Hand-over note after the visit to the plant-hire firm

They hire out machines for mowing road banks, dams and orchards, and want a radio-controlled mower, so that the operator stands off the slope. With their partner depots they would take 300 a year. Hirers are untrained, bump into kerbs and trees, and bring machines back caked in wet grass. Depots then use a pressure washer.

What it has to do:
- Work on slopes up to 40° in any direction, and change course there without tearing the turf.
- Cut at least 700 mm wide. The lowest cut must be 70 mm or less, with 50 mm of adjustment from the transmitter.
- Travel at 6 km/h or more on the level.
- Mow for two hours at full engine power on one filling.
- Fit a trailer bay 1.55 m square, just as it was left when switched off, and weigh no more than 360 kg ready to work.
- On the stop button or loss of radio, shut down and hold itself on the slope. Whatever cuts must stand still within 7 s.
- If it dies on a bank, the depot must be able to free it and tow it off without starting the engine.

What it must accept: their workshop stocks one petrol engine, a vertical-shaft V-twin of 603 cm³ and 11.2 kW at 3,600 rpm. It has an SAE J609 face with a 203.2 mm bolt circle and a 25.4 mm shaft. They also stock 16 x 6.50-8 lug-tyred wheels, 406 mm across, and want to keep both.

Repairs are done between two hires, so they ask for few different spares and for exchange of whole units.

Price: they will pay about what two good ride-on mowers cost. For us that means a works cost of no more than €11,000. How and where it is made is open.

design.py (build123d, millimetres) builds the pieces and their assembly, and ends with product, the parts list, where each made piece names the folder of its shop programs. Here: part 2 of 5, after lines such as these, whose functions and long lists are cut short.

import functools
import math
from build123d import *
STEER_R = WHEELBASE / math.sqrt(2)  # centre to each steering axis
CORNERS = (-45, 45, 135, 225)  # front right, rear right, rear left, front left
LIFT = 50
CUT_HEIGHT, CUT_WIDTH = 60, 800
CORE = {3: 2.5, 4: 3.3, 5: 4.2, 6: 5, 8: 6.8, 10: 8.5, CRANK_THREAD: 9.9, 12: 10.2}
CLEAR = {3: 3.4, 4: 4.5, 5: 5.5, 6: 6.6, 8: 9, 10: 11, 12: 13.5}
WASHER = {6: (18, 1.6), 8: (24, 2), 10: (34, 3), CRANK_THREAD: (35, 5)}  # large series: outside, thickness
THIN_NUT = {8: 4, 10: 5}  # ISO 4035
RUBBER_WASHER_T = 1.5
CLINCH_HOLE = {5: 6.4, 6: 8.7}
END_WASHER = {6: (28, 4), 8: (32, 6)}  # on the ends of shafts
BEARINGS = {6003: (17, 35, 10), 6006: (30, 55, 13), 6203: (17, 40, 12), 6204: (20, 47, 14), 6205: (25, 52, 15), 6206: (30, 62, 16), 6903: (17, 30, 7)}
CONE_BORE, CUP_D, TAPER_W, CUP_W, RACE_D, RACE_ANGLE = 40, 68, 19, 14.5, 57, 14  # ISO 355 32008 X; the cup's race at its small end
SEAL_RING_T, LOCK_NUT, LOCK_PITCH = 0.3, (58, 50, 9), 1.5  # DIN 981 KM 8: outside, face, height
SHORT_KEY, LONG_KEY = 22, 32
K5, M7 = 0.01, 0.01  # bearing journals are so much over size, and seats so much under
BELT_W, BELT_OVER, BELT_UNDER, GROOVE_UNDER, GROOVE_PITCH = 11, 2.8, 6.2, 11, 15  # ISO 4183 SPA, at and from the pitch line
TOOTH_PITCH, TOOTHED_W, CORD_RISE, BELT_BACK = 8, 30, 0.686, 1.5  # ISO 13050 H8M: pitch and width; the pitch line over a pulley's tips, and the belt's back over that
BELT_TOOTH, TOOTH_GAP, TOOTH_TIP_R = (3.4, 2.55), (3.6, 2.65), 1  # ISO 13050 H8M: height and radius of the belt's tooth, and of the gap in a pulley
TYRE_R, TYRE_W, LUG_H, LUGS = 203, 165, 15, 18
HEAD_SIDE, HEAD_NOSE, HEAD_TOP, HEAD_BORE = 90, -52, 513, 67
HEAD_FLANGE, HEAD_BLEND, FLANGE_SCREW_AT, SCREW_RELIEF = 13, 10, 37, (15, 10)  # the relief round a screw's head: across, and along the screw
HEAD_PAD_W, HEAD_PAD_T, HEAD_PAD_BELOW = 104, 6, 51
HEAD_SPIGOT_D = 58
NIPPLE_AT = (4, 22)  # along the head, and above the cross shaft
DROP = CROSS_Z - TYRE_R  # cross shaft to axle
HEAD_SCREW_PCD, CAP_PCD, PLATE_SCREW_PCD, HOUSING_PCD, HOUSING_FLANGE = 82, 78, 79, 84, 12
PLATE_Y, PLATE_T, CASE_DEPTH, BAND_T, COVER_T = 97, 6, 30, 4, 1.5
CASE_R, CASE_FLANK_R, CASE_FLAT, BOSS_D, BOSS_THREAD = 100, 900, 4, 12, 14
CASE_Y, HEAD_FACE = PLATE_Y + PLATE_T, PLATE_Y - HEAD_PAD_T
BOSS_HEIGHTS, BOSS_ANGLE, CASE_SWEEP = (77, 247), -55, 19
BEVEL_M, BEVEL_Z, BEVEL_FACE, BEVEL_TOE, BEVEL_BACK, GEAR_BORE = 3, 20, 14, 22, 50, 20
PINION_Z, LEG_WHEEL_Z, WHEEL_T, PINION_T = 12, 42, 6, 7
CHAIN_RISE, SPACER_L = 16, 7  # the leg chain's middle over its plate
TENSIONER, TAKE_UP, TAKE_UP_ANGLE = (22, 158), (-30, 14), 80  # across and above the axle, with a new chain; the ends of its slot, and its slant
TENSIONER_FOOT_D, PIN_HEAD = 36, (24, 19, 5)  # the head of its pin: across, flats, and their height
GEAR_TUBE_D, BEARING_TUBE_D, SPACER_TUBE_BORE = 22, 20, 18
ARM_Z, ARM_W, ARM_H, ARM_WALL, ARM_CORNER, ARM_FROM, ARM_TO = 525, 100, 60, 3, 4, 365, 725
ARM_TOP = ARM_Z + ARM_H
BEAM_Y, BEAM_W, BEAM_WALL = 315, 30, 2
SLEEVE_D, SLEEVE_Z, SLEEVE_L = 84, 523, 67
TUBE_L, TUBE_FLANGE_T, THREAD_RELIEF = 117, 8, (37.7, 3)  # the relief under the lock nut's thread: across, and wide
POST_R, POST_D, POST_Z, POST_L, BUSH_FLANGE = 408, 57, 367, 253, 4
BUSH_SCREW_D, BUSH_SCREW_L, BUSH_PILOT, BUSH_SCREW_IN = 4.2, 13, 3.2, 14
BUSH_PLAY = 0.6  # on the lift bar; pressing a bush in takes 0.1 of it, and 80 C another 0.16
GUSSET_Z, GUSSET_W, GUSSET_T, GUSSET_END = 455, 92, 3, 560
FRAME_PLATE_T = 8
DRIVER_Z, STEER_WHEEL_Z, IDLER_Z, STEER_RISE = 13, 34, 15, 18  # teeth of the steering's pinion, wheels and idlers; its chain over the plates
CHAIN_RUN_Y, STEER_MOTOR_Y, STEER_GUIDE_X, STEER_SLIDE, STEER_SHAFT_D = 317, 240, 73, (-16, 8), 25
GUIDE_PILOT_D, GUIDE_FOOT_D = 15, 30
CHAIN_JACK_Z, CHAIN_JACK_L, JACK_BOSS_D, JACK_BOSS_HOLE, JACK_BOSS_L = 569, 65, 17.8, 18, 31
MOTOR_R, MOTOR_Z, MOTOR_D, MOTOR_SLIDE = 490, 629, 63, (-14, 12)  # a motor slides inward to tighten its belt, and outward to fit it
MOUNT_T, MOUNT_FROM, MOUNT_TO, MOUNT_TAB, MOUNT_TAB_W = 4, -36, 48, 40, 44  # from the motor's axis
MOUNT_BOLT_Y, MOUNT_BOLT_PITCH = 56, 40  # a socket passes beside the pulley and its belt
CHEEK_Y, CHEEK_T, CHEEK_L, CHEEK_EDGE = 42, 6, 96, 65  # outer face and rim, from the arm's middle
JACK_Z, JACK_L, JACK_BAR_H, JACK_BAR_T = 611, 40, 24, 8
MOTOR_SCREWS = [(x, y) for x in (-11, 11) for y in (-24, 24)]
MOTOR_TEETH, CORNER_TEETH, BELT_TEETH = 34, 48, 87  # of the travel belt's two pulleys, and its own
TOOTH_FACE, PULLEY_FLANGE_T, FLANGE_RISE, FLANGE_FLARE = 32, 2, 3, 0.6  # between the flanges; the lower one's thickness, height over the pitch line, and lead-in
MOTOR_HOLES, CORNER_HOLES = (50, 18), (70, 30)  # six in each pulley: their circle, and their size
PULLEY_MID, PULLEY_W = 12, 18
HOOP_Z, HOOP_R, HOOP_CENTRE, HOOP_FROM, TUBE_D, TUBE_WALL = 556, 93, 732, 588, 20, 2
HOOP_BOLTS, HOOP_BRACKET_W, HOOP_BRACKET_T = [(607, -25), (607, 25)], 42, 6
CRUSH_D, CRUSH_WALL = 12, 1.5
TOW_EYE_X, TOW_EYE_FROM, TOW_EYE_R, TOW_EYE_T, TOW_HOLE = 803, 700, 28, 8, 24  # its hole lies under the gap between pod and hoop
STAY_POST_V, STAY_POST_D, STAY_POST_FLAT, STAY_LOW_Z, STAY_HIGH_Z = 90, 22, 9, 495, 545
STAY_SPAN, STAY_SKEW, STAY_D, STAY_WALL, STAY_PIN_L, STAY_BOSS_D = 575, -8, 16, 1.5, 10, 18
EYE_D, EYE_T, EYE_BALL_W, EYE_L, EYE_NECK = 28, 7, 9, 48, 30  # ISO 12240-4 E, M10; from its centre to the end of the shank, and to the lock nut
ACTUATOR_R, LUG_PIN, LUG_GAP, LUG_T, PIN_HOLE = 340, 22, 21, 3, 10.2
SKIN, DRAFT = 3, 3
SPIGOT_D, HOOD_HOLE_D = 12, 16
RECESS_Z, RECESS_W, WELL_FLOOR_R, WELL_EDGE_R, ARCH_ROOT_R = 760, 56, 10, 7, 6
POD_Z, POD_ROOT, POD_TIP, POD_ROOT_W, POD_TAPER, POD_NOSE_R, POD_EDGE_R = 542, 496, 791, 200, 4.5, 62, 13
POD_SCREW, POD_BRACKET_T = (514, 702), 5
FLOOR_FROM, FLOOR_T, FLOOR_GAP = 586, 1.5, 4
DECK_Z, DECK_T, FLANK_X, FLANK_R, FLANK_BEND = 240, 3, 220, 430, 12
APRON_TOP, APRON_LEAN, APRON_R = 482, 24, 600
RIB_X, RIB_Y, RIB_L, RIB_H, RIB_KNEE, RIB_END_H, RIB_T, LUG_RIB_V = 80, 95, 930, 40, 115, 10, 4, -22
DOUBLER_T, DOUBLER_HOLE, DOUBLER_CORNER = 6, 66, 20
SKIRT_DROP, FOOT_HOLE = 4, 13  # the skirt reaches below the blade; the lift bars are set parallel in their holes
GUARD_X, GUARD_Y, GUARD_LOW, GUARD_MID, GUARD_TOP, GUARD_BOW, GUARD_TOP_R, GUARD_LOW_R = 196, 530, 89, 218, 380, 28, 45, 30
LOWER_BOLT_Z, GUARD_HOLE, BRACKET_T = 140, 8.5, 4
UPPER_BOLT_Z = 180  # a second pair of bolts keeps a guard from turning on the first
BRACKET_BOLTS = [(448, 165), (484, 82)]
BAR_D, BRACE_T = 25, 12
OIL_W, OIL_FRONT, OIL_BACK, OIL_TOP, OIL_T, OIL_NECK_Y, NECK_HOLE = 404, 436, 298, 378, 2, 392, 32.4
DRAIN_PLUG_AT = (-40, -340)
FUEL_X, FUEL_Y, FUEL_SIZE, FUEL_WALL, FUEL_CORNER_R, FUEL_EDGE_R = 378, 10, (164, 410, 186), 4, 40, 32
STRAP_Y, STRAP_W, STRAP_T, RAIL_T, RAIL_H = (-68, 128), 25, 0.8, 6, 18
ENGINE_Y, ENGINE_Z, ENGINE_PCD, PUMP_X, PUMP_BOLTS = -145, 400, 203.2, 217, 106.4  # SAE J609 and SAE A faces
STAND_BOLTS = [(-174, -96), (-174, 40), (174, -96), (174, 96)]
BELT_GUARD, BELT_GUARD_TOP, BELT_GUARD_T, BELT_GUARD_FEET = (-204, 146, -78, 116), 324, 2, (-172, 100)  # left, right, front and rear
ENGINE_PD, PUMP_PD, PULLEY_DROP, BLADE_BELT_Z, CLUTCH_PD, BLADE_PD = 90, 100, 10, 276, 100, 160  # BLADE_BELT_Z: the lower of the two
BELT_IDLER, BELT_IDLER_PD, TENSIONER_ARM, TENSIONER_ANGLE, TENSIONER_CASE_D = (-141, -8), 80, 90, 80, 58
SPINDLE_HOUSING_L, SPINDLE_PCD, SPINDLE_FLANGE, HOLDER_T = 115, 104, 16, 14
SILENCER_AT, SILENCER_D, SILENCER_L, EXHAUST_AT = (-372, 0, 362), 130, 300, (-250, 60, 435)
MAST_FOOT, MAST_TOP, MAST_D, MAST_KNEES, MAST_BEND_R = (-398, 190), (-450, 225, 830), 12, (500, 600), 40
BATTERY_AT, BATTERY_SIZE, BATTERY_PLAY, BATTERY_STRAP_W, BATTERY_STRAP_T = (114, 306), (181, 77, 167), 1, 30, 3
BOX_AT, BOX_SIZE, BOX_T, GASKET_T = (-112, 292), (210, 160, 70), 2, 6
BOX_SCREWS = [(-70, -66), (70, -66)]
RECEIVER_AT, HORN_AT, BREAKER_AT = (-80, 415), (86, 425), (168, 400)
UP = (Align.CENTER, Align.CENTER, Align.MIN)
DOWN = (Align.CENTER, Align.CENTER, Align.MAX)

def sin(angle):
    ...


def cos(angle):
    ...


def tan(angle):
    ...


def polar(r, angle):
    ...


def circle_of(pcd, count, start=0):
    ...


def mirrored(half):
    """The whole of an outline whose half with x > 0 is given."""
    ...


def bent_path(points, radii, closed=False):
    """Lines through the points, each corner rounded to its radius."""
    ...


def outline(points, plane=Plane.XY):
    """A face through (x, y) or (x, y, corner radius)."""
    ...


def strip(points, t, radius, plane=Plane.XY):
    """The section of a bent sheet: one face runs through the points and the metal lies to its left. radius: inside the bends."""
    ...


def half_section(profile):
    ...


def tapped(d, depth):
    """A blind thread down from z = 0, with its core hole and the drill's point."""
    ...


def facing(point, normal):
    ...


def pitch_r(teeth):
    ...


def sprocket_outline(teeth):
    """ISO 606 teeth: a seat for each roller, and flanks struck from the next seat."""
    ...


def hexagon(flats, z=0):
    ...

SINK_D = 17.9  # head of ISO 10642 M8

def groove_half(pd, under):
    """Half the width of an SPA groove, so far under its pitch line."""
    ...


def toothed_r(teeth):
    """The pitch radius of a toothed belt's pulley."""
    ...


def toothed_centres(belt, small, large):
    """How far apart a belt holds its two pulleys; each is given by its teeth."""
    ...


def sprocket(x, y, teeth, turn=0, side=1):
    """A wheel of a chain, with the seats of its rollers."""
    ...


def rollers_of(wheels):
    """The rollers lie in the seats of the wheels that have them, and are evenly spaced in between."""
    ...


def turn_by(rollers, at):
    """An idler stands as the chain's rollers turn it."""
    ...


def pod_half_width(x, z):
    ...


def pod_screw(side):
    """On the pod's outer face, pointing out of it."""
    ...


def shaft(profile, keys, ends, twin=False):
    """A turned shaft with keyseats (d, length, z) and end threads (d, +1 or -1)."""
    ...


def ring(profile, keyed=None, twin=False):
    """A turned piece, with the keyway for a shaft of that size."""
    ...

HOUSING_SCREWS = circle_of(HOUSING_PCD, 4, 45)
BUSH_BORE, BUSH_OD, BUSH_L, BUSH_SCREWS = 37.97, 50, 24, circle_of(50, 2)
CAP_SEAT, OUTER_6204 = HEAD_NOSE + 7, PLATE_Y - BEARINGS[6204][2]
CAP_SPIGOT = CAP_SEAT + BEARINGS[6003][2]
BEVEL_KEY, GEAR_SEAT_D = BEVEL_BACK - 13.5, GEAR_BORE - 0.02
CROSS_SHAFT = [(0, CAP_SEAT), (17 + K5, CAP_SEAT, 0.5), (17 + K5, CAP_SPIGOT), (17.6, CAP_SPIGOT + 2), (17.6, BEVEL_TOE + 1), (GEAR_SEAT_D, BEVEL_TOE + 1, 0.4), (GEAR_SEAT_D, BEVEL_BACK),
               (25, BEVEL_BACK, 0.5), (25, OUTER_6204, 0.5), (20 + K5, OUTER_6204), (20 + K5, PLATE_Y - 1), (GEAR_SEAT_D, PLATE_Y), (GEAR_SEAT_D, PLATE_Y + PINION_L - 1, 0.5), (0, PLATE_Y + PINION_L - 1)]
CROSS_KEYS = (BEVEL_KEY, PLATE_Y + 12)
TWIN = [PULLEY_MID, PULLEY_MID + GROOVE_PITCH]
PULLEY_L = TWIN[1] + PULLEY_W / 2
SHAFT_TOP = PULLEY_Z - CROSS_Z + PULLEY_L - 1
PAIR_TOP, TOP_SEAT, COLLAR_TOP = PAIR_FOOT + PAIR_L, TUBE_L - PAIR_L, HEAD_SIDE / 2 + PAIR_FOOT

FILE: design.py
DRIVE_SHAFT = [(0, BEVEL_TOE + 1), (GEAR_SEAT_D, BEVEL_TOE + 1, 0.5), (GEAR_SEAT_D, BEVEL_BACK), (25, BEVEL_BACK, 0.3), (25, COLLAR_TOP - 1, 0.3), (21, COLLAR_TOP - 1), (21, COLLAR_TOP),
               (17 + K5, COLLAR_TOP), (17 + K5, HEAD_SIDE / 2 + PAIR_TOP), (16.98, HEAD_SIDE / 2 + PAIR_TOP + 2), (16.98, SHAFT_TOP, 0.5), (0, SHAFT_TOP)]
PULLEY_KEY = SHAFT_TOP - 2 - LONG_KEY / 2
DRIVE_KEYS, CROSS_KEYSEATS = [(GEAR_BORE, SHORT_KEY, BEVEL_KEY), (17, LONG_KEY, PULLEY_KEY)], [(GEAR_BORE, SHORT_KEY, z) for z in CROSS_KEYS]


def spacer_tube(d, start, end):
    return [(SPACER_TUBE_BORE, start), (d, start), (d, end), (SPACER_TUBE_BORE, end)]


GEAR_TUBE, BEARING_TUBE = spacer_tube(GEAR_TUBE_D, CAP_SPIGOT, BEVEL_TOE), spacer_tube(BEARING_TUBE_D, PAIR_TOP, TOP_SEAT)


def make_gear_tube():
    """Keeps the cross shaft's gear against its shoulder."""
    return ring(GEAR_TUBE)


def make_bearing_tube():
    """Takes the pull of the pulley's bolt from inner ring to inner ring, past the balls."""
    return ring(BEARING_TUBE)


def make_cross_shaft():
    return shaft(CROSS_SHAFT, CROSS_KEYSEATS, [(6, 1)], twin=True)


def make_drive_shaft():
    return shaft(DRIVE_SHAFT, DRIVE_KEYS, [(6, 1), (6, -1)], twin=True)


HEAD_CAVITY, HEAD_THROUGH, SPIGOT_END, FLANGE_FACE = BEVEL_BACK + 4, 38, PLATE_Y - 0.5, HEAD_FACE - HEAD_FLANGE
NIPPLE = facing((-HEAD_SIDE / 2, *NIPPLE_AT), (-1, 0, 0))
NIPPLE_WALL = HEAD_SIDE / 2 - math.sqrt((HEAD_BORE - 1) ** 2 / 4 - (NIPPLE_AT[0] + 3) ** 2)
TUBE_SCREWS, CAP_SCREWS = circle_of(HEAD_SCREW_PCD, 4, 45), circle_of(CAP_PCD, 4, 45)
PLATE_SCREWS, FLANGE_SCREWS = mirrored([polar(PLATE_SCREW_PCD / 2, 45)]), mirrored([(FLANGE_SCREW_AT, -FLANGE_SCREW_AT)])  # the upper pair from inside the case, the lower from outside
RELIEF_FROM = FLANGE_SCREW_AT - SCREW_RELIEF[0] / 2
HEAD_THREADS = {  # face's normal: thread, depth, places
    (0, 0, 1): (8, 15, [(x, y, HEAD_SIDE / 2) for x, y in TUBE_SCREWS]),
    (0, 1, 0): (8, 21, [(x, HEAD_FACE, z) for x, z in PLATE_SCREWS]),
    (0, -1, 0): (5, 12, [(x, HEAD_NOSE, z) for x, z in CAP_SCREWS])}


def make_leg_head():
    """The bevel box, which is filled with grease through a nipple in its side. The two shafts cross at the origin. Its round belly clears the tyre by 17 mm, and sheds what the tread carries."""
    half = HEAD_SIDE / 2
    bores = [(0, HEAD_NOSE), (HEAD_BORE + 1, HEAD_NOSE), (HEAD_BORE, HEAD_NOSE + 0.5), (HEAD_BORE, HEAD_CAVITY), (HEAD_THROUGH, HEAD_CAVITY), (HEAD_THROUGH, OUTER_6204),
             (47 - M7, OUTER_6204), (47 - M7, SPIGOT_END, 0.5), (51, SPIGOT_END), (51, PLATE_Y), (0, PLATE_Y)]
    with BuildPart() as head:
        with Locations((0, (HEAD_NOSE + HEAD_FACE) / 2, 0)):
            Box(HEAD_SIDE, HEAD_FACE - HEAD_NOSE, HEAD_SIDE)
        revolve(outline([(half, HEAD_NOSE), (HEAD_SIDE, HEAD_NOSE), (HEAD_SIDE, FLANGE_FACE), (half, FLANGE_FACE, HEAD_BLEND)]), Axis.Y, 180, mode=Mode.SUBTRACT)
        revolve(half_section([(0, HEAD_FACE), (HEAD_SPIGOT_D, HEAD_FACE), (HEAD_SPIGOT_D, SPIGOT_END, 0.5), (0, SPIGOT_END)]).rotate(Axis.X, -90), Axis.Y)
        with BuildSketch(Plane.XY.offset(-RELIEF_FROM)):
            with Locations(mirrored([(half, FLANGE_FACE - SCREW_RELIEF[1] / 2)])):
                SlotCenterToCenter(2 * (half - RELIEF_FROM), SCREW_RELIEF[1])
        extrude(amount=-half, mode=Mode.SUBTRACT)
        with Locations([facing((x, HEAD_FACE, z), (0, 1, 0)) for x, z in FLANGE_SCREWS]):
            Cylinder(CLEAR[8] / 2, HEAD_FLANGE, align=DOWN, mode=Mode.SUBTRACT)
        revolve(half_section(bores).rotate(Axis.X, -90), Axis.Y, mode=Mode.SUBTRACT)
        revolve(half_section([(0, 0), (HEAD_BORE - 1, 0), (HEAD_BORE - 1, HEAD_SIDE / 2 - 0.5), (HEAD_BORE, HEAD_SIDE / 2), (0, HEAD_SIDE / 2)]), Axis.Z, mode=Mode.SUBTRACT)
        for normal, (d, depth, places) in HEAD_THREADS.items():
            with Locations([facing(p, normal) for p in places]):
                add(tapped(d, depth), mode=Mode.SUBTRACT)
        with Locations(NIPPLE):
            Cylinder(6 / 2, NIPPLE_WALL + 1, align=DOWN, mode=Mode.SUBTRACT)
    return head.part


CAP_FACE = HEAD_NOSE - 10
HEAD_CAP = [(0, CAP_FACE), (HEAD_SIDE - 1, CAP_FACE, 0.6), (HEAD_SIDE - 1, HEAD_NOSE, 0.5), (HEAD_BORE - 0.05, HEAD_NOSE), (HEAD_BORE - 0.05, CAP_SPIGOT, 1), (35 - M7, CAP_SPIGOT, 0.5),
            (35 - M7, CAP_SEAT), (29, CAP_SEAT), (29, CAP_SEAT - 3), (0, CAP_SEAT - 3)]


def make_head_cap():
    with BuildPart() as cap:
        revolve(half_section(HEAD_CAP), Axis.Z)
        with Locations(CAP_SCREWS):
            Hole(CLEAR[5] / 2)
    return cap.part


TUBE_SHOULDER, GEAR_RECESS = SLEEVE_Z - SEAL_RING_T - HEAD_TOP, BEVEL_BACK - HEAD_SIDE / 2 + 0.6
# The lower cone is pressed on; the upper one slides, and the lock nut sets the pair
CONE_SEAT, SLIDING_SEAT_D, THREAD_FOOT = SLEEVE_Z + TAPER_W - HEAD_TOP, CONE_BORE - 0.02, SLEEVE_Z + SLEEVE_L - HEAD_TOP
THREAD_TOP, RELIEF_FOOT = THREAD_FOOT + LOCK_NUT[2], THREAD_FOOT - THREAD_RELIEF[1]
TUBE_RELIEF = [(SLIDING_SEAT_D, RELIEF_FOOT), (THREAD_RELIEF[0], RELIEF_FOOT), (THREAD_RELIEF[0], THREAD_FOOT), (SLIDING_SEAT_D, THREAD_FOOT)]
STEERING_TUBE = [(36, -4, 0.5), (HEAD_BORE - 1.05, -4, 0.5), (HEAD_BORE - 1.05, 0), (104, 0, 0.5), (104, TUBE_FLANGE_T, 0.5), (48, TUBE_FLANGE_T), (48, TUBE_SHOULDER),
                 (CONE_BORE + K5, TUBE_SHOULDER), (CONE_BORE + K5, CONE_SEAT), (SLIDING_SEAT_D, CONE_SEAT + 2), *TUBE_RELIEF, (SLIDING_SEAT_D, THREAD_TOP - 1), (BUSH_BORE, THREAD_TOP),
                 (BUSH_BORE, TUBE_L, 1), (30 - M7, TUBE_L, 0.5), (30 - M7, TOP_SEAT), (25, TOP_SEAT), (25, PAIR_TOP), (30 - M7, PAIR_TOP), (30 - M7, GEAR_RECESS, 0.5), (36, GEAR_RECESS)]


def make_steering_tube():
    with BuildPart() as tube:
        revolve(half_section(STEERING_TUBE), Axis.Z)
        with Locations([(x, y, TUBE_FLANGE_T) for x, y in TUBE_SCREWS]):
            CounterSinkHole(CLEAR[8] / 2, SINK_D / 2, counter_sink_angle=90)
    return tube.part


CASE_TOP = HEAD_TOP - TYRE_R
CASE_KNEE = CASE_FLAT + CASE_FLANK_R * tan(CASE_SWEEP / 2)


def case_side(top, less=0):
    """The case's right side, from the bottom up: a round foot and a long swept flank."""
    return [(CASE_R, -CASE_R, CASE_R - less), (CASE_R, CASE_KNEE, CASE_FLANK_R - less), (CASE_R - (top - CASE_KNEE) * tan(CASE_SWEEP), top)]


BOSSES = mirrored([polar(CASE_R + BOSS_D / 2, BOSS_ANGLE), *((CASE_R - CASE_FLANK_R + math.sqrt((CASE_FLANK_R + BOSS_D / 2) ** 2 - (h - CASE_FLAT) ** 2), h) for h in BOSS_HEIGHTS)])
TOP_BOSS = (0, CASE_TOP - BOSS_D / 2 - 0.5)  # inside the case, over the pinion
COVER_BOLTS, MESH = [*BOSSES, TOP_BOSS], 180 / BEVEL_Z


def leg_wheels(idler):
    """The tensioner lies outside the loop, and bends one run of the chain round two or three of its teeth."""
    return [sprocket(0, 0, LEG_WHEEL_Z), idler, sprocket(0, DROP, PINION_Z, MESH)]


def tensioner_turn():
    return turn_by(rollers_of(leg_wheels((*TENSIONER, -pitch_r(IDLER_Z)))), Vector(TENSIONER))


def case_face(top):
    with BuildSketch(mode=Mode.PRIVATE) as sketch:
        add(outline(mirrored(case_side(top))))
        with Locations(BOSSES):
            Circle(BOSS_D / 2 + 2)
    return sketch.sketch


def head_screw_holes():
    """Through pad and plate, about the axle: the upper pair is clear, and the lower is tapped through both after welding."""
    with BuildSketch(mode=Mode.PRIVATE) as holes:
        for d, places in ((CLEAR[8], PLATE_SCREWS), (8, FLANGE_SCREWS)):
            with Locations([(x, y + DROP) for x, y in places]):
                Circle(d / 2)
    return holes.sketch


def make_leg_plate():
    """The axle is at the origin. The tensioner's slot lies across the chain's push, so that its flank takes the most of it; it takes up 13 mm of chain."""
    with BuildPart() as plate:
        extrude(case_face(CASE_TOP), PLATE_T)
        Hole(22)
        with Locations((0, DROP)):
            Hole(19)
        with Locations(HOUSING_SCREWS):
            Hole(CLEAR[8] / 2)
        extrude(head_screw_holes(), PLATE_T, mode=Mode.SUBTRACT)
        extrude(travel_slot([TENSIONER], TAKE_UP, CLEAR[10], TAKE_UP_ANGLE), PLATE_T, mode=Mode.SUBTRACT)
    return plate.part


def make_head_pad():
    """Welded to the plate, it centres the head, and spreads the leg's bending toward the band."""
    half, low = HEAD_PAD_W / 2, DROP - HEAD_PAD_BELOW
    with BuildPart() as pad:
        extrude(outline(mirrored([(half, low, 4), (half, DROP + 14, 20), (HEAD_SIDE / 2, CASE_TOP)])), HEAD_PAD_T)
        with Locations((0, DROP)):
            Hole(HEAD_SPIGOT_D / 2 + 0.15)
        extrude(head_screw_holes(), HEAD_PAD_T, mode=Mode.SUBTRACT)
    return pad.part


def make_case_band():
    """Welded on all round, it is what makes the leg stiff against a side load."""
    with BuildPart() as band:
        side = case_side(CASE_TOP - COVER_T, BAND_T)
        extrude(strip([*((-p[0], *p[1:]) for p in side[::-1]), *side], BAND_T, 0), CASE_DEPTH)
    return band.part


CASE_BOSS = [(0, 0), (BOSS_D, 0, 0.5), (BOSS_D, CASE_DEPTH, 0.5), (0, CASE_DEPTH)]


def make_case_boss():
    with BuildPart() as boss:
        revolve(half_section(CASE_BOSS), Axis.Z)
        with Locations((0, 0, CASE_DEPTH)):
            add(tapped(6, BOSS_THREAD), mode=Mode.SUBTRACT)
    return boss.part


def make_case_cover():
    """Its top edge folds over the band and the plate."""
    lip = case_side(CASE_TOP - 14)[2][0]
    with BuildPart() as cover:
        extrude(case_face(CASE_TOP - 14), COVER_T)
        extrude(strip([(CASE_TOP - 14, 0), (CASE_TOP, 0), (CASE_TOP, -CASE_DEPTH - PLATE_T)], COVER_T, COVER_T, Plane.YZ), lip, both=True)
        with Locations(COVER_BOLTS):
            Hole(CLEAR[6] / 2)
    return cover.part


GUIDE_BORE, _, GUIDE_W = BEARINGS[6203]
GUIDE_FOOT, GUIDE_SEAT = STEER_RISE - GUIDE_W / 2, STEER_RISE + GUIDE_W / 2
GUIDE_SLEEVE = [(10.2, 0.5 - FRAME_PLATE_T), (GUIDE_PILOT_D - 0.05, 0.5 - FRAME_PLATE_T, 0.5), (GUIDE_PILOT_D - 0.05, 0), (GUIDE_FOOT_D, 0, 0.3), (GUIDE_FOOT_D, 4), (23, GUIDE_FOOT),
                (GUIDE_BORE - 0.03, GUIDE_FOOT), (GUIDE_BORE - 0.03, GUIDE_SEAT - 0.5, 0.5), (10.2, GUIDE_SEAT - 0.5)]
TENSIONER_FOOT, TENSIONER_SEAT, PIN_FOOT, PIN_TOP = CHAIN_RISE - GUIDE_W / 2, CHAIN_RISE + GUIDE_W / 2, 2, CASE_DEPTH - 2
TENSIONER_SPACER = [(GUIDE_BORE + 0.1, 0, 0.3), (TENSIONER_FOOT_D, 0, 0.3), (TENSIONER_FOOT_D, 4), (23, TENSIONER_FOOT), (GUIDE_BORE + 0.1, TENSIONER_FOOT, 0.3)]
TENSIONER_PIN = [(10, PIN_FOOT), (GUIDE_BORE - 0.03, PIN_FOOT, 0.5), (GUIDE_BORE - 0.03, TENSIONER_SEAT), (PIN_HEAD[0], TENSIONER_SEAT), (PIN_HEAD[0], PIN_TOP), (10, PIN_TOP)]


def make_chain_guide():
    """A stock idler sprocket, drawn in one with its ball bearing."""
    with BuildPart() as idler:
        extrude(sprocket_outline(IDLER_Z), PINION_T / 2, both=True)
        Cylinder(23, GUIDE_W - 1)
        Cylinder(12, GUIDE_W)
        Hole(GUIDE_BORE / 2)
    return idler.part


def make_guide_sleeve():
    """Its pilot takes the chain's pull into the plate, and its bolt keeps its foot down."""
    return ring(GUIDE_SLEEVE)


def make_tensioner_spacer():
    return ring(TENSIONER_SPACER)


def make_tensioner_pin():
    """The journal of the leg chain's idler, and the nut of its carriage bolt: it clamps the bearing's inner ring and the spacer to the plate."""
    _, flats, high = PIN_HEAD
    with BuildPart() as pin:
        add(ring(TENSIONER_PIN))
        extrude(hexagon(2 * flats, PIN_TOP) - hexagon(flats, PIN_TOP), high, dir=(0, 0, -1), mode=Mode.SUBTRACT)
    return pin.part


def v_groove(pd, middle):
    """The four corners of an SPA groove, with z rising."""
    top, floor = pd + 2 * BELT_OVER, pd - 2 * GROOVE_UNDER
    wide, narrow = groove_half(pd, -BELT_OVER), groove_half(pd, GROOVE_UNDER)
    return [(top, middle - wide), (floor, middle - narrow), (floor, middle + narrow), (top, middle + wide)]


def pulley(pd, bore, hub_d, middles):
    outside, low, high = pd + 2 * BELT_OVER, middles[0] - PULLEY_W / 2, middles[-1] + PULLEY_W / 2
    rim = [(outside, low, 0.5), *(corner for middle in middles for corner in v_groove(pd, middle)), (outside, high, 0.5)]
    return [(bore, 0, 0.5), (hub_d, 0, 0.5), (hub_d, low), *rim, (bore, high, 0.5)]


TOOTH_FOOT = PULLEY_L - TOOTH_FACE
MOTOR_AT = STEER_R - toothed_centres(BELT_TEETH, MOTOR_TEETH, CORNER_TEETH)  # where its belt holds a motor in the slots
MOTOR_GAP_TURN = 180 / MOTOR_TEETH  # a tooth stands over the keyway


def tips_d(teeth):
    return round(2 * (toothed_r(teeth) - CORD_RISE), 2)


def flange_d(teeth):
    return math.floor(2 * (toothed_r(teeth) + FLANGE_RISE))


def toothed_blank(teeth, bore, hub_d):
    """The lower flange is turned in one with the pulley."""
    tips, rim, under = tips_d(teeth), flange_d(teeth), TOOTH_FOOT - PULLEY_FLANGE_T
    return [(bore, 0, 0.5), (hub_d, 0, 0.5), (hub_d, under), (rim, under, 0.3), (rim, TOOTH_FOOT - FLANGE_FLARE), (tips + 1, TOOTH_FOOT), (tips, TOOTH_FOOT), (tips, PULLEY_L), (bore, PULLEY_L, 0.5)]


def gap_centre(teeth):
    """From the axis to the centre of a tooth gap's arc."""
    return tips_d(teeth) / 2 - TOOTH_GAP[0] + TOOTH_GAP[1]


def toothed_pulley(blank, teeth, holes, turn=0, twin=False):
    with BuildSketch() as toothed:
        Circle(tips_d(teeth) / 2)
        with PolarLocations(gap_centre(teeth), teeth, turn):
            Circle(TOOTH_GAP[1], mode=Mode.SUBTRACT)
        fillet(toothed.vertices(), TOOTH_TIP_R)
    with BuildPart() as part:
        add(ring(blank, blank[0][0], twin))
        with BuildSketch(Plane.XY.offset(TOOTH_FOOT)):
            Circle(flange_d(teeth) / 2)
            add(toothed.sketch, mode=Mode.SUBTRACT)
        extrude(amount=TOOTH_FACE, mode=Mode.SUBTRACT)
        with Locations(circle_of(holes[0], 6)):
            Hole(holes[1] / 2)
    return part.part


def flange_washer(teeth, holes):
    """A toothed pulley's end washer is also its upper flange, and goes on after the belt."""
    with BuildPart() as washer:
        Cylinder(flange_d(teeth) / 2, END_WASHER[6][1], align=UP)
        Hole(CLEAR[6] / 2)
        with Locations(circle_of(holes[0], 6)):
            Hole(holes[1] / 2)
    return washer.part


BLADE_PULLEY_Z, BLADE_BELTS = DECK_Z - DECK_T + SPACER_L, (BLADE_BELT_Z, BLADE_BELT_Z + GROOVE_PITCH)
BLADE_GROOVES = [z - BLADE_PULLEY_Z for z in BLADE_BELTS]
CORNER_PULLEY, MOTOR_PULLEY = toothed_blank(CORNER_TEETH, 17, 36), toothed_blank(MOTOR_TEETH, 16, 28)
ENGINE_PULLEY, PUMP_PULLEY, BLADE_PULLEY = pulley(ENGINE_PD, 25.4, 46, TWIN), pulley(PUMP_PD, 17, 40, TWIN), pulley(BLADE_PD, 25, 56, BLADE_GROOVES)
BLADE_PULLEY_HOLES, BLADE_PULLEY_HOLE_D = circle_of(96, 6), 34


def make_corner_pulley():
    """Its holes lighten it, and a hexagon key reaches the screws of the steering's clamping bush through them."""
    return toothed_pulley(CORNER_PULLEY, CORNER_TEETH, CORNER_HOLES, twin=True)


def make_corner_pulley_washer():
    """It is clamped with its holes over the pulley's."""
    return flange_washer(CORNER_TEETH, CORNER_HOLES)


def make_pump_pulley():
    return ring(PUMP_PULLEY, 17)


def make_motor_pulley():
    return toothed_pulley(MOTOR_PULLEY, MOTOR_TEETH, MOTOR_HOLES, MOTOR_GAP_TURN)


def make_motor_pulley_washer():
    return flange_washer(MOTOR_TEETH, MOTOR_HOLES)


def make_engine_pulley():
    return ring(ENGINE_PULLEY, 25.4)


def make_blade_pulley():
    with BuildPart() as part:
        add(ring(BLADE_PULLEY, 25))
        with Locations(BLADE_PULLEY_HOLES):
            Hole(BLADE_PULLEY_HOLE_D / 2)
    return part.part


# ================================================================ frame
ARM_HOLES = [(POST_R, 0, POST_D + 0.4), (STEER_R, 0, SLEEVE_D + 0.4)]  # x, travel along x, diameter
ARM_HOLES.insert(1, (MOTOR_R + sum(MOTOR_SLIDE) / 2, MOTOR_SLIDE[1] - MOTOR_SLIDE[0], MOTOR_D + 2))


def make_arm():
    """EN 10219 box; x counts from the middle of the machine, z from the arm's underside."""
    with BuildPart() as arm:
        with BuildSketch(Plane.YZ.offset(ARM_FROM)):
            with Locations((0, ARM_H / 2)):
                RectangleRounded(ARM_W, ARM_H, ARM_CORNER)
                RectangleRounded(ARM_W - 2 * ARM_WALL, ARM_H - 2 * ARM_WALL, ARM_CORNER - ARM_WALL, mode=Mode.SUBTRACT)
        extrude(amount=ARM_TO - ARM_FROM)
        with BuildSketch():
            for x, travel, d in ARM_HOLES:
                with Locations((x, 0)):
                    SlotCenterToCenter(travel, d) if travel else Circle(d / 2)
            with Locations(HOOP_BOLTS):
                Circle(CRUSH_D / 2 + 0.1)
        extrude(amount=ARM_H, mode=Mode.SUBTRACT)
    return arm.part


def make_crush_tube():
    return ring([(CRUSH_D - 2 * CRUSH_WALL, 0), (CRUSH_D, 0), (CRUSH_D, ARM_H), (CRUSH_D - 2 * CRUSH_WALL, ARM_H)])


BEAM_HALF, BEAM_CORNER, BEAM_VENT = BEAM_Y - ARM_W / 2 / cos(45), 3, 6


def make_beam():
    with BuildPart() as beam:
        with BuildSketch(Plane.YZ):
            RectangleRounded(BEAM_W, ARM_H, BEAM_CORNER)
            RectangleRounded(BEAM_W - 2 * BEAM_WALL, ARM_H - 2 * BEAM_WALL, BEAM_CORNER - BEAM_WALL, mode=Mode.SUBTRACT)
        extrude(amount=BEAM_HALF + BEAM_W, both=True)
        for side in (1, -1):
            split(bisect_by=Plane((side * BEAM_HALF, 0, 0), z_dir=(-side, -1, 0)))
        with Locations((0, 0, -ARM_H / 2)):
            Cylinder(BEAM_VENT / 2, 10, mode=Mode.SUBTRACT)
    return beam.part


JACK_HOLE = facing((0, 0, CHAIN_JACK_Z - ARM_Z - ARM_H / 2), (0, 1, 0))
JACK_BOSS_FACE = BEAM_Y + BEAM_W / 2 + 1
JACK_BOSS = [(10, -JACK_BOSS_L), (JACK_BOSS_D, -JACK_BOSS_L, 0.5), (JACK_BOSS_D, 0, 0.5), (10, 0)]


def make_rear_beam():
    """The screw that holds the steering's gearmotor against the chain's pull runs through it, in a welded boss."""
    with BuildPart() as beam:
        add(make_beam())
        with Locations(JACK_HOLE):
            Hole(JACK_BOSS_HOLE / 2)
    return beam.part


def make_jack_boss():
    return ring(JACK_BOSS)


CUP_SEAT, CUP_SHOULDER = CUP_D - 2 * M7, 61
SLEEVE = [(CUP_SEAT, 0, 0.5), (SLEEVE_D, 0, 0.5), (SLEEVE_D, SLEEVE_L, 0.5), (CUP_SEAT, SLEEVE_L, 0.5), (CUP_SEAT, SLEEVE_L - TAPER_W), (CUP_SHOULDER, SLEEVE_L - TAPER_W), (CUP_SHOULDER, TAPER_W), (CUP_SEAT, TAPER_W)]
BUSH_SEAT, BUSH_SEAT_L = 50, 30

GUIDE_POST = [(BUSH_SEAT, 0, 0.5), (POST_D, 0), (POST_D, POST_L), (BUSH_SEAT, POST_L, 0.5), (BUSH_SEAT, POST_L - BUSH_SEAT_L - 1), (49, POST_L - BUSH_SEAT_L - 1), (49, BUSH_SEAT_L + 1), (BUSH_SEAT, BUSH_SEAT_L + 1)]
GUIDE_BUSH = [(BAR_D + BUSH_PLAY, -BUSH_SEAT_L, 1), (BUSH_SEAT + 0.1, -BUSH_SEAT_L, 1), (BUSH_SEAT + 0.1, 0), (POST_D, 0), (POST_D, BUSH_FLANGE, 0.5), (BAR_D + BUSH_PLAY, BUSH_FLANGE, 1)]


def make_sleeve():
    return ring(SLEEVE)


def bush_screw(z):
    """On the side of a post that looks to the middle of the machine."""
    return facing((-POST_D / 2, 0, z), (-1, 0, 0))


BUSH_SCREW_LEVELS = (BUSH_SCREW_IN, POST_L - BUSH_SCREW_IN)


def make_guide_post():
    with BuildPart() as post:
        add(ring(GUIDE_POST))
        with Locations([bush_screw(z) for z in BUSH_SCREW_LEVELS]):
            Cylinder(CLEAR[4] / 2, 8, align=DOWN, mode=Mode.SUBTRACT)
    return post.part


def make_guide_bush():
    """A screw through the post keeps it in when its press fit has crept."""
    with BuildPart() as bush:
        add(ring(GUIDE_BUSH))
        with Locations(bush_screw(-BUSH_SCREW_IN)):
            Cylinder(BUSH_PILOT / 2, POST_D / 2, align=DOWN, mode=Mode.SUBTRACT)
    return bush.part


def make_gusset():
    half, high, start, end = GUSSET_W / 2, ARM_Z - GUSSET_Z, ARM_FROM + 5, POST_R + 38
    with BuildPart() as gusset:
        extrude(strip([(-half, high), (-half, 0), (half, 0), (half, high)], GUSSET_T, GUSSET_T, Plane.YZ), GUSSET_END)
        extrude(outline([(start, 0), (end, 0), (end, 18), (519, high - 7), (GUSSET_END, high - 4), (GUSSET_END, high), (start + 26, high), (start + 26, 40), (start, 18)], Plane.XZ), half, both=True, mode=Mode.INTERSECT)
        with Locations((POST_R, 0)):
            Hole(POST_D / 2 + 0.2)
    return gusset.part


GUIDE_R = pitch_r(IDLER_Z)
GUIDE_V = pitch_r(STEER_WHEEL_Z) + GUIDE_R
CORNER_GUIDES = [((CHAIN_RUN_Y + GUIDE_R) / cos(45) - GUIDE_V, side * GUIDE_V) for side in (-1, 1)]
STEER_GUIDES = [(side * STEER_GUIDE_X, CHAIN_RUN_Y - GUIDE_R - STEER_MOTOR_Y) for side in (-1, 1)]
STEER_SCREWS = mirrored([(32, -36), (54, -6)])  # outside the chain, where a key reaches them from above


def travel_slot(points, slide, d, rotation=0):
    """Slots for what stands at the points and slides between those two ends, along x or turned to y."""
    with BuildSketch(mode=Mode.PRIVATE) as slots:
        with Locations([Vector(p) + Vector(polar(sum(slide) / 2, rotation)) for p in points]):
            SlotCenterToCenter(slide[1] - slide[0], d, rotation=rotation)
    return slots.sketch


def make_corner_plate():
    x = CORNER_GUIDES[0][0]
    half = [(ACTUATOR_R - 20, 22, 8), (x - 20, GUIDE_V + 18, 14), (x + 18, GUIDE_V + 18, 14), (POST_R + 35, 16, 8)]
    with BuildPart() as plate:
        extrude(outline([*half, *((x, -y, r) for x, y, r in half[::-1])]), FRAME_PLATE_T)
        for d, places in ((POST_D + 0.4, [(POST_R, 0)]), (GUIDE_PILOT_D, CORNER_GUIDES), (36, [(x - 10, side * 52) for side in (-1, 1)])):
            with Locations(places):
                Hole(d / 2)
    return plate.part


def make_steering_plate():
    """A jack screw slides the gearmotor along y to tension the chain: 24 mm take up more than the two links that can be left out."""
    with BuildPart() as plate:
        with BuildSketch():
            add(outline(mirrored([(44, -66, 12), (STEER_GUIDE_X + 20, 28, 20), (STEER_GUIDE_X + 20, BEAM_Y + BEAM_W / 2 - 6 - STEER_MOTOR_Y, 4)])))
            add(travel_slot([(0, 0)], STEER_SLIDE, 34, 90), mode=Mode.SUBTRACT)
            add(travel_slot(STEER_SCREWS, STEER_SLIDE, CLEAR[8], 90), mode=Mode.SUBTRACT)
            with Locations(STEER_GUIDES):
                Circle(GUIDE_PILOT_D / 2, mode=Mode.SUBTRACT)
        extrude(amount=FRAME_PLATE_T)
    return plate.part


CHEEK_TO = MOTOR_R + MOTOR_SLIDE[1] + MOUNT_TAB + 1
CHEEK_X = CHEEK_TO - CHEEK_L / 2
CHEEK_HOLES = mirrored([(MOUNT_BOLT_PITCH / 2, MOUNT_BOLT_Y)])
MOUNT_BOLTS = [(CHEEK_X + x, side * y) for side in (-1, 1) for x, y in CHEEK_HOLES]


def make_motor_mount():
    """It carries the motor, and lies flat on two cheeks. A jack screw on its tab slides it to tension the belt, and four bolts from above lock it."""
    root, tab = MOUNT_TAB - 3 * MOUNT_T, MOUNT_TAB_W / 2
    half = [(MOUNT_FROM, CHEEK_EDGE, 8), (MOUNT_TO, CHEEK_EDGE, 8), (MOUNT_TO, tab + MOUNT_T, 4), (root, tab + MOUNT_T)]
    with BuildPart() as mount:
        extrude(outline([*half, *((p[0], -p[1], *p[2:]) for p in half[::-1])]), MOUNT_T)
        extrude(strip([(MOUNT_TAB, JACK_Z - MOTOR_Z - 12), (MOUNT_TAB, MOUNT_T), (root, MOUNT_T)], MOUNT_T, MOUNT_T, Plane.XZ), tab, both=True)
        Hole(32 / 2)
        with Locations(MOTOR_SCREWS):
            Hole(CLEAR[6] / 2)
        extrude(travel_slot([(x - MOTOR_R, y) for x, y in MOUNT_BOLTS], (-MOTOR_SLIDE[1], -MOTOR_SLIDE[0]), CLEAR[6]), MOUNT_T, mode=Mode.SUBTRACT)
    return mount.part


def make_mount_cheek():
    """It stands on the arm with room for a weld on both sides, and its top is folded outward. y counts from the arm's middle, and z from the mount's underside."""
    with BuildPart() as cheek:
        extrude(strip([(CHEEK_Y, ARM_TOP - MOTOR_Z), (CHEEK_Y, -CHEEK_T), (CHEEK_EDGE, -CHEEK_T)], CHEEK_T, CHEEK_T, Plane.YZ), CHEEK_L / 2, both=True)
        with Locations(CHEEK_HOLES):
            Hole(6 / 2)
    return cheek.part


def make_jack_bar():
    with BuildPart() as bar:
        Box(2 * CHEEK_Y - 4, JACK_BAR_H, JACK_BAR_T, align=UP)
        Hole(8 / 2)
    return bar.part


def make_pod_bracket():
    """Its ears lie against the inside of the pod's flanks."""
    t, high = POD_BRACKET_T, POD_SCREW[1] - ARM_TOP
    x, foot = POD_SCREW[0], pod_half_width(POD_SCREW[0], ARM_TOP) - SKIN
    section = strip([(-foot * 1.2, 0), (0, 0), (-(high + 30) * tan(DRAFT), high + 30)], t, t, Plane.YZ)
    ear = [(47, -1), (71, -1), (71, 30), (12, high + 10, 6), (-12, high + 10, 6), (-12, high - 4), (47, 26)]
    flank = Pos(x, foot) * Rot(0, 0, -POD_TAPER)
    with BuildPart() as bracket:
        extrude(flank * section, 80, both=True)
        extrude(flank * outline(ear, Plane.XZ), 120, both=True, mode=Mode.INTERSECT)
        split(bisect_by=Plane.XZ, keep=Keep.BOTTOM)
        with Locations(Pos(0, 0, -ARM_TOP) * pod_screw(1)):
            Cylinder(5 / 2, 20, mode=Mode.SUBTRACT)
        mirror(about=Plane.XZ)
    return bracket.part


def make_pod_floor():
    """It shuts the pod round the arm, so that a hand on the hoop meets no chain or pulley."""
    inset, slot = SKIN + FLOOR_GAP, ARM_W / 2
    tip = POD_TIP - inset
    half = [(ARM_TO, slot), (FLOOR_FROM, slot), (FLOOR_FROM, pod_half_width(FLOOR_FROM, POD_Z) - inset, 6), (tip, pod_half_width(tip, POD_Z) - inset, POD_NOSE_R - inset)]
    with BuildPart() as floor:
        extrude(outline([*half, *((p[0], -p[1], *p[2:]) for p in half[::-1])]), FLOOR_T)
    return floor.part


def make_tow_eye():
    """For the line that holds a dead mower on a bank. It lies on the arm's lower wall, forked round the sleeve; its hole is at the origin, and rounded to spare the line."""
    half = ARM_W / 2 - ARM_WALL - 1
    side = [(TOW_EYE_FROM - TOW_EYE_X, half), (ARM_TO + 5 - TOW_EYE_X, half, 10), (TOW_EYE_R, TOW_EYE_R, TOW_EYE_R - 4)]
    with BuildPart() as eye:
        extrude(outline([*side, *((p[0], -p[1], *p[2:]) for p in side[::-1])]), TOW_EYE_T)
        with Locations((STEER_R - TOW_EYE_X, 0)):
            Hole(SLEEVE_D / 2 + 1)
        Hole(TOW_HOLE / 2)
        fillet([e for e in eye.edges().filter_by(GeomType.CIRCLE) if (e @ 0).length < TOW_HOLE], 3)
    return eye.part


def tube_along(path, d, wall=0):
    with BuildPart() as tube:
        with BuildSketch(Plane(path @ 0, z_dir=path % 0)):
            Circle(d / 2)
            if wall:
                Circle(d / 2 - wall, mode=Mode.SUBTRACT)
        sweep(path=path)
    return tube.part


HOOP_PATH = Wire([Edge.make_line((HOOP_FROM, -HOOP_R), (HOOP_CENTRE, -HOOP_R)), Edge.make_three_point_arc((HOOP_CENTRE, -HOOP_R), (HOOP_CENTRE + HOOP_R, 0), (HOOP_CENTRE, HOOP_R)),
                  Edge.make_line((HOOP_CENTRE, HOOP_R), (HOOP_FROM, HOOP_R))])


def make_bumper_hoop():
    return tube_along(HOOP_PATH, TUBE_D, TUBE_WALL)


def make_hoop_bracket():
    half, low, t = HOOP_R - TUBE_D / 2, HOOP_Z - 10 - ARM_TOP, HOOP_BRACKET_T
    with BuildPart() as bracket:
        extrude(strip([(half, low), (half, t), (-half, t), (-half, low)], t, 10, Plane.YZ.offset(HOOP_BOLTS[0][0])), HOOP_BRACKET_W / 2, both=True)
        with Locations(HOOP_BOLTS):
            Hole(CLEAR[8] / 2)
    return bracket.part


# ---------------------------------------------------------------- stays: each ties a post on the deck to the next arm
STAY_FROM = Vector(POST_R, STAY_POST_V).rotate(Axis.Z, CORNERS[3])
STAY_LINE = Pos(STAY_FROM) * Rot(0, 0, STAY_SKEW) * Pos(0, -STAY_POST_FLAT)  # x toward the arm, on the post's flat
STAY_PINS = [STAY_LINE * Pos(x, 0, z) * Rot(90, 0, 0) for x, z in ((0, STAY_LOW_Z), (STAY_SPAN, STAY_HIGH_Z))]
STAY_RISE = math.degrees(math.atan2(STAY_HIGH_Z - STAY_LOW_Z, STAY_SPAN))
STAY_L = STAY_SPAN + 1  # the pins are 575 apart with the deck up and 577.2 with it down: the rubber bush at the post gives 1.2 each way
INSERT_L, INSERT_COLLAR, INSERT_THREAD = 50, 3, 16
STAY_BOLT_AT, STAY_BOLT_HOLE = (16, 38), 5.1  # from each end of the tube
STAY_TUBE_FROM = EYE_NECK + THIN_NUT[10] + INSERT_COLLAR
STAY_TUBE_L, STAY_BUSH_D = STAY_L - 2 * STAY_TUBE_FROM, 23
STAY_BORE, STAY_BOLTS = STAY_D - 2 * STAY_WALL, [z for at in STAY_BOLT_AT for z in (at, STAY_TUBE_L - at)]
STAY_INSERT = [(10, 0), (STAY_D, 0, 0.5), (STAY_D, INSERT_COLLAR), (STAY_BORE - 0.2, INSERT_COLLAR), (STAY_BORE - 0.2, INSERT_L, 0.5), (CORE[10], INSERT_L), (CORE[10], INSERT_THREAD), (10, INSERT_THREAD)]
STAY_BOSS_MITRE = 45 + STAY_SKEW
STAY_BOSS_L = round((-ARM_W / 2 - STAY_PINS[1].position.rotate(Axis.Z, -CORNERS[0]).Y) / cos(STAY_BOSS_MITRE), 2)


def rod_end():
    """The pin is at the origin, and the threaded shank points along -x."""
    with BuildPart(mode=Mode.PRIVATE) as end:
        Cylinder(EYE_D / 2, EYE_T)
        fillet(end.edges().filter_by(GeomType.CIRCLE), 1)
        revolve(half_section([(0, 12), (6, 12), (10, 18), (10, EYE_L, 0.6), (0, EYE_L)]).rotate(Axis.Y, -90), Axis.X)
    return end.part


def make_stay_eye():
    """The end at the arm, drawn in one with its ball."""
    with BuildPart() as eye:
        add(rod_end())
        revolve(outline([(0, -EYE_BALL_W / 2), (6.6, -EYE_BALL_W / 2), (8, 0, 8), (6.6, EYE_BALL_W / 2), (0, EYE_BALL_W / 2)], Plane.XZ), Axis.Z)
        Hole(10 / 2)
    return eye.part


def make_stay_bush_eye():
    with BuildPart() as eye:
        add(rod_end())
        Hole(STAY_BUSH_D / 2)
    return eye.part


def make_stay_bush():
    return ring([(10, -EYE_BALL_W / 2), (STAY_BUSH_D, -EYE_BALL_W / 2, 1), (STAY_BUSH_D, EYE_BALL_W / 2, 1), (10, EYE_BALL_W / 2)])


def cross_drilled(profile, levels):
    with BuildPart() as part:
        add(ring(profile))
        with Locations([facing((0, 0, z), (1, 0, 0)) for z in levels]):
            Hole(STAY_BOLT_HOLE / 2)
    return part.part


def make_stay_insert():
    """It takes the rod end's thread, and two bolts across the tube hold it."""
    return cross_drilled(STAY_INSERT, [INSERT_COLLAR + at for at in STAY_BOLT_AT])


def make_stay_tube():
    return cross_drilled([(STAY_BORE, 0), (STAY_D, 0), (STAY_D, STAY_TUBE_L), (STAY_BORE, STAY_TUBE_L)], STAY_BOLTS)


def make_stay_boss():
    with BuildPart() as boss:
        Cylinder(STAY_BOSS_D / 2, STAY_BOSS_L + 20, align=DOWN)
        split(bisect_by=Plane((0, 0, -STAY_BOSS_L), z_dir=(-sin(STAY_BOSS_MITRE), 0, cos(STAY_BOSS_MITRE))))
        Hole(8 / 2)
    return boss.part


STAY_POST_L, STAY_FLAT_L = STAY_LOW_Z - DECK_Z + 12, 28
STAY_POST = [(0, 0), (STAY_POST_D, 0, 0.5), (STAY_POST_D, STAY_POST_L, 1), (0, STAY_POST_L)]


def make_stay_post():
    with BuildPart() as post:
        add(shaft(STAY_POST, [], [(10, -1)]))
        with Locations((STAY_POST_FLAT + 5, 0, STAY_POST_L)):
            Box(10, STAY_POST_D, STAY_FLAT_L, align=DOWN, mode=Mode.SUBTRACT)
        with Locations(facing((0, 0, STAY_LOW_Z - DECK_Z), (1, 0, 0))):
            Hole(8 / 2)
    return post.part


BRACE_HALF, BRACE_Z = 21, POST_Z - BUSH_FLANGE - LIFT - BRACE_T


def make_post_brace():
    """Ties a stay post to its lift bar, and stops the deck at the top of its travel."""
    with BuildPart() as brace:
        extrude(outline([(-BRACE_HALF, -24, 12), (BRACE_HALF, -24, 12), (BRACE_HALF, STAY_POST_V + 20, 12), (-BRACE_HALF, STAY_POST_V + 20, 20)]), BRACE_T)
        Hole(BAR_D / 2 + 0.15)
        with Locations((0, STAY_POST_V)):
            Hole(STAY_POST_D / 2 + 0.15)
        with Locations([facing((BRACE_HALF, y, BRACE_T / 2), (1, 0, 0)) for y in (0, STAY_POST_V)]):
            Cylinder(6 / 2, 14, align=DOWN, mode=Mode.SUBTRACT)
    return brace.part


HOOD_SEAT, SPIGOT_TOP = RECESS_Z - SKIN - DECK_Z, RECESS_Z + 0.8 * RUBBER_WASHER_T - DECK_Z  # the screw's washer seats on the spigot, and the hood floats under a rubber one
LIFT_BAR = [(0, 0), (BAR_D, 0, 0.5), (BAR_D, HOOD_SEAT, 0.5), (SPIGOT_D, HOOD_SEAT), (SPIGOT_D, SPIGOT_TOP, 0.3), (0, SPIGOT_TOP)]


def make_lift_bar():
    return shaft(LIFT_BAR, [], [(10, -1), (8, 1)])


def make_hood_cushion():
    return ring([(SPIGOT_D + 1, 0), (WASHER[8][0], 0), (WASHER[8][0], RUBBER_WASHER_T), (SPIGOT_D + 1, RUBBER_WASHER_T)])


def make_stop_collar():
    with BuildPart() as collar:
        revolve(half_section([(BAR_D, 0), (45, 0, 1), (45, 15, 1), (BAR_D, 15)]), Axis.Z)
        with Locations((-17, 0, 7.5)):
            Box(12, 1.6, 15, mode=Mode.SUBTRACT)
            Cylinder(3, 24, rotation=(90, 0, 0))
    return collar.part


def make_lug():
    with BuildPart() as lug:
        extrude(outline(mirrored([(20, 0), (12, LUG_PIN + 13, 10)])), LUG_T / 2, both=True)
        with Locations((0, LUG_PIN)):
            Hole(PIN_HOLE / 2)
    return lug.part


PIN_HALF = LUG_GAP / 2 + LUG_T


def make_clevis_pin():
    groove = -PIN_HALF - 0.2
    return ring([(0, groove - 4), (10, groove - 4, 1), (10, groove - 1.05), (8, groove - 1.05), (8, groove), (10, groove), (10, PIN_HALF), (15, PIN_HALF), (15, PIN_HALF + 3, 0.5), (0, PIN_HALF + 3)])


def make_e_clip():
    with BuildPart() as clip:
        Cylinder(8, 1, align=UP)
        Hole(4)
        extrude(outline([(0, -3.3), (3, -3.3), (9, -5), (9, 5), (3, 3.3), (0, 3.3)]), 1, mode=Mode.SUBTRACT)
    return clip.part


# ================================================================ deck
DECK_UNDER, DECK_FOOT = DECK_Z - DECK_T, CUT_HEIGHT - SKIRT_DROP
APRON_HALF = FLANK_X - DECK_T
APRON_SAG = (APRON_R - math.sqrt(APRON_R**2 - APRON_HALF**2)) / cos(APRON_LEAN)
FLANK_KNEE = FLANK_R / cos(45) - FLANK_X


def apron_edge(z):
    """How far out the apron's corner lies at that height."""
    return APRON_TOP - APRON_SAG + (DECK_UNDER - z) * tan(APRON_LEAN)


def make_apron():
    """The front one: a rolled plate that leans in toward the top."""
    axis = Pos(0, -APRON_TOP, DECK_UNDER) * Rot(-APRON_LEAN, 0, 0) * Pos(0, APRON_R, -300) * Rot(0, 0, -135)
    drum = axis * Solid.make_cylinder(APRON_R, 500, angle=90).faces().filter_by(GeomType.CYLINDER)[0]
    window = Solid.make_box(2 * APRON_HALF, 400, DECK_UNDER - DECK_FOOT, Plane((-APRON_HALF, -700, DECK_FOOT)))
    with BuildPart() as apron:
        thicken((drum & window).face(), -DECK_T)
    return apron.part


def make_flank():
    """The front right one; it keeps clear of the circle that the wheel sweeps."""
    far = 600
    with BuildPart() as flank:
        extrude(strip([(far, -FLANK_X), (FLANK_KNEE, -FLANK_X), (FLANK_X, -FLANK_KNEE), (FLANK_X, -far)][::-1], DECK_T, FLANK_BEND, Plane.XY.offset(DECK_FOOT)), DECK_UNDER - DECK_FOOT)
        for turn in (0, -90):
            edge = [(apron_edge(z) + 4, z) for z in (DECK_FOOT - 10, DECK_Z + 10)]
            extrude(outline([*edge, (far + 10, DECK_Z + 10), (far + 10, DECK_FOOT - 10)], Plane.XZ).rotate(Axis.Z, turn), 300, both=True, mode=Mode.SUBTRACT)
        for out, z in BRACKET_BOLTS:
            with Locations(facing((out, -FLANK_X, z), (0, 1, 0)), facing((FLANK_X, -out, z), (1, 0, 0))):
                Cylinder(CLEAR[8] / 2, 20, mode=Mode.SUBTRACT)
    return flank.part


SPINDLE_BOLTS = circle_of(SPINDLE_PCD, 4, 45)
STRAP_FOOT_X, BATTERY_FOOT = FUEL_X - FUEL_SIZE[0] / 2 - 16, BATTERY_SIZE[1] / 2 + 24
SILENCER_BOLTS = [(SILENCER_AT[0], SILENCER_AT[1] + y) for y in (-125, 125)]
SMALL_BOLTS = [(x + dx, y) for x, y in (RECEIVER_AT, HORN_AT, BREAKER_AT) for dx in (-25, 25)]
BELT_GUARD_SCREWS, TENSIONER_PIVOT = [(x, BELT_GUARD[3] + 15) for x in BELT_GUARD_FEET], Vector(BELT_IDLER) + Vector(polar(TENSIONER_ARM, TENSIONER_ANGLE))
DECK_NUTS = [*((STRAP_FOOT_X, y) for y in STRAP_Y), *((BATTERY_AT[0], BATTERY_AT[1] + side * BATTERY_FOOT) for side in (-1, 1)), *((BOX_AT[0] + x, BOX_AT[1] + y) for x, y in BOX_SCREWS),
             *BELT_GUARD_SCREWS]
DECK_POSTS = [Vector(POST_R, v).rotate(Axis.Z, a) for v in (0, STAY_POST_V) for a in CORNERS]


def make_deck_top():
    end = APRON_TOP - APRON_SAG * (FLANK_X / APRON_HALF) ** 2
    quarter = [Edge.make_three_point_arc((-FLANK_X, -end), (0, -APRON_TOP), (FLANK_X, -end)),
               *bent_path([(FLANK_X, -end), (FLANK_X, -FLANK_KNEE), (FLANK_KNEE, -FLANK_X), (end, -FLANK_X)], [0, FLANK_BEND, FLANK_BEND, 0]).edges()]
    with BuildPart() as top:
        with BuildSketch():
            add(Face(Wire([e.rotate(Axis.Z, 90 * k) for k in range(4) for e in quarter])))
            for d, places in ((44, [(0, 0)]), (CLEAR[10], [*SPINDLE_BOLTS, TENSIONER_PIVOT, *((x, ENGINE_Y + y) for x, y in STAND_BOLTS)]), (FOOT_HOLE, DECK_POSTS), (CLEAR[12], [MAST_FOOT]),
                              (CLEAR[8], SILENCER_BOLTS), (CLEAR[6], SMALL_BOLTS), (CLINCH_HOLE[6], DECK_NUTS), (NECK_HOLE, [DRAIN_PLUG_AT])):
                with Locations(places):
                    Circle(d / 2, mode=Mode.SUBTRACT)
        extrude(amount=DECK_T)
    return top.part


def crossing_rib(at, slot_from):
    """It is slotted half way where the other two ribs cross it, and welded to them all round."""
    with BuildPart() as rib:
        extrude(outline(mirrored([(RIB_L / 2, 0), (RIB_L / 2, -RIB_END_H), (RIB_KNEE, -RIB_H, 200)])), RIB_T / 2, both=True)
        with Locations(mirrored([(at, slot_from)])):
            Box(RIB_T + 0.4, RIB_H + 0.4, RIB_T, mode=Mode.SUBTRACT)
    return rib.part


def make_deck_rib():
    return crossing_rib(RIB_X, -RIB_H)


def make_cross_rib():
    return crossing_rib(RIB_Y, 0)


def make_spindle_doubler():
    """Welded to the deck over the four ribs, it leads the spindle's tilt into them: the deck springs back from 2200 N m, which is more than the spindle does."""
    with BuildPart() as doubler:
        with BuildSketch():
            RectangleRounded(2 * RIB_X + RIB_T, 2 * RIB_Y + RIB_T, DOUBLER_CORNER)
        extrude(amount=DOUBLER_T)
        Hole(DOUBLER_HOLE / 2)
        with Locations(SPINDLE_BOLTS):
            Hole(CLEAR[10] / 2)
    return doubler.part


def make_lug_rib():
    """Under an actuator, from the long rib to the flank."""
    start, end = math.ceil((RIB_Y + RIB_T / 2) / cos(45) - LUG_RIB_V + RIB_T / 2), FLANK_R - DECK_T
    with BuildPart() as rib:
        extrude(outline([(start, 0), (start, -RIB_H / 2), (ACTUATOR_R - 60, -RIB_H, 200), (end, -RIB_H), (end, 0)]), RIB_T / 2, both=True)
    return rib.part


# ---------------------------------------------------------------- guards
GUARD_SEAM = 0.4  # the two ends meet behind the middle bar and are welded with it


def guard_path():
    """One loop in the plane y = 0, from the left end of the middle bar over the top; its bottom bar bows out toward -y."""
    top = bent_path([(-GUARD_X, 0, GUARD_MID + GUARD_SEAM / 2), (-GUARD_X, 0, GUARD_TOP), (GUARD_X, 0, GUARD_TOP), (GUARD_X, 0, GUARD_MID)], [0, GUARD_TOP_R, GUARD_TOP_R, 0])
    knee = Vector(GUARD_X, 0, GUARD_LOW) + Vector(polar(GUARD_LOW_R + 2 * TUBE_D, 180 + GUARD_BOW))
    left = Vector(-knee.X, knee.Y, knee.Z)
    return Wire([*top.edges(), *bent_path([(GUARD_X, 0, GUARD_MID), (GUARD_X, 0, GUARD_LOW), knee], [0, GUARD_LOW_R, 0]).edges(),
                 Edge.make_three_point_arc(knee, knee + Vector(-knee.X, -knee.X * tan(GUARD_BOW / 2)), left),
                 *bent_path([left, (-GUARD_X, 0, GUARD_LOW), (-GUARD_X, 0, GUARD_MID - GUARD_SEAM / 2)], [0, GUARD_LOW_R, 0]).edges()])


def make_guard():
    with BuildPart() as guard:
        add(tube_along(guard_path(), TUBE_D, TUBE_WALL))
        with Locations([facing((0, 0, z), (1, 0, 0)) for z in (LOWER_BOLT_Z, UPPER_BOLT_Z)]):
            Cylinder(GUARD_HOLE / 2, 3 * GUARD_X, mode=Mode.SUBTRACT)
    return guard.part


GUARD_BAR_HALF, COPE_D = GUARD_X - 4, TUBE_D + 0.4
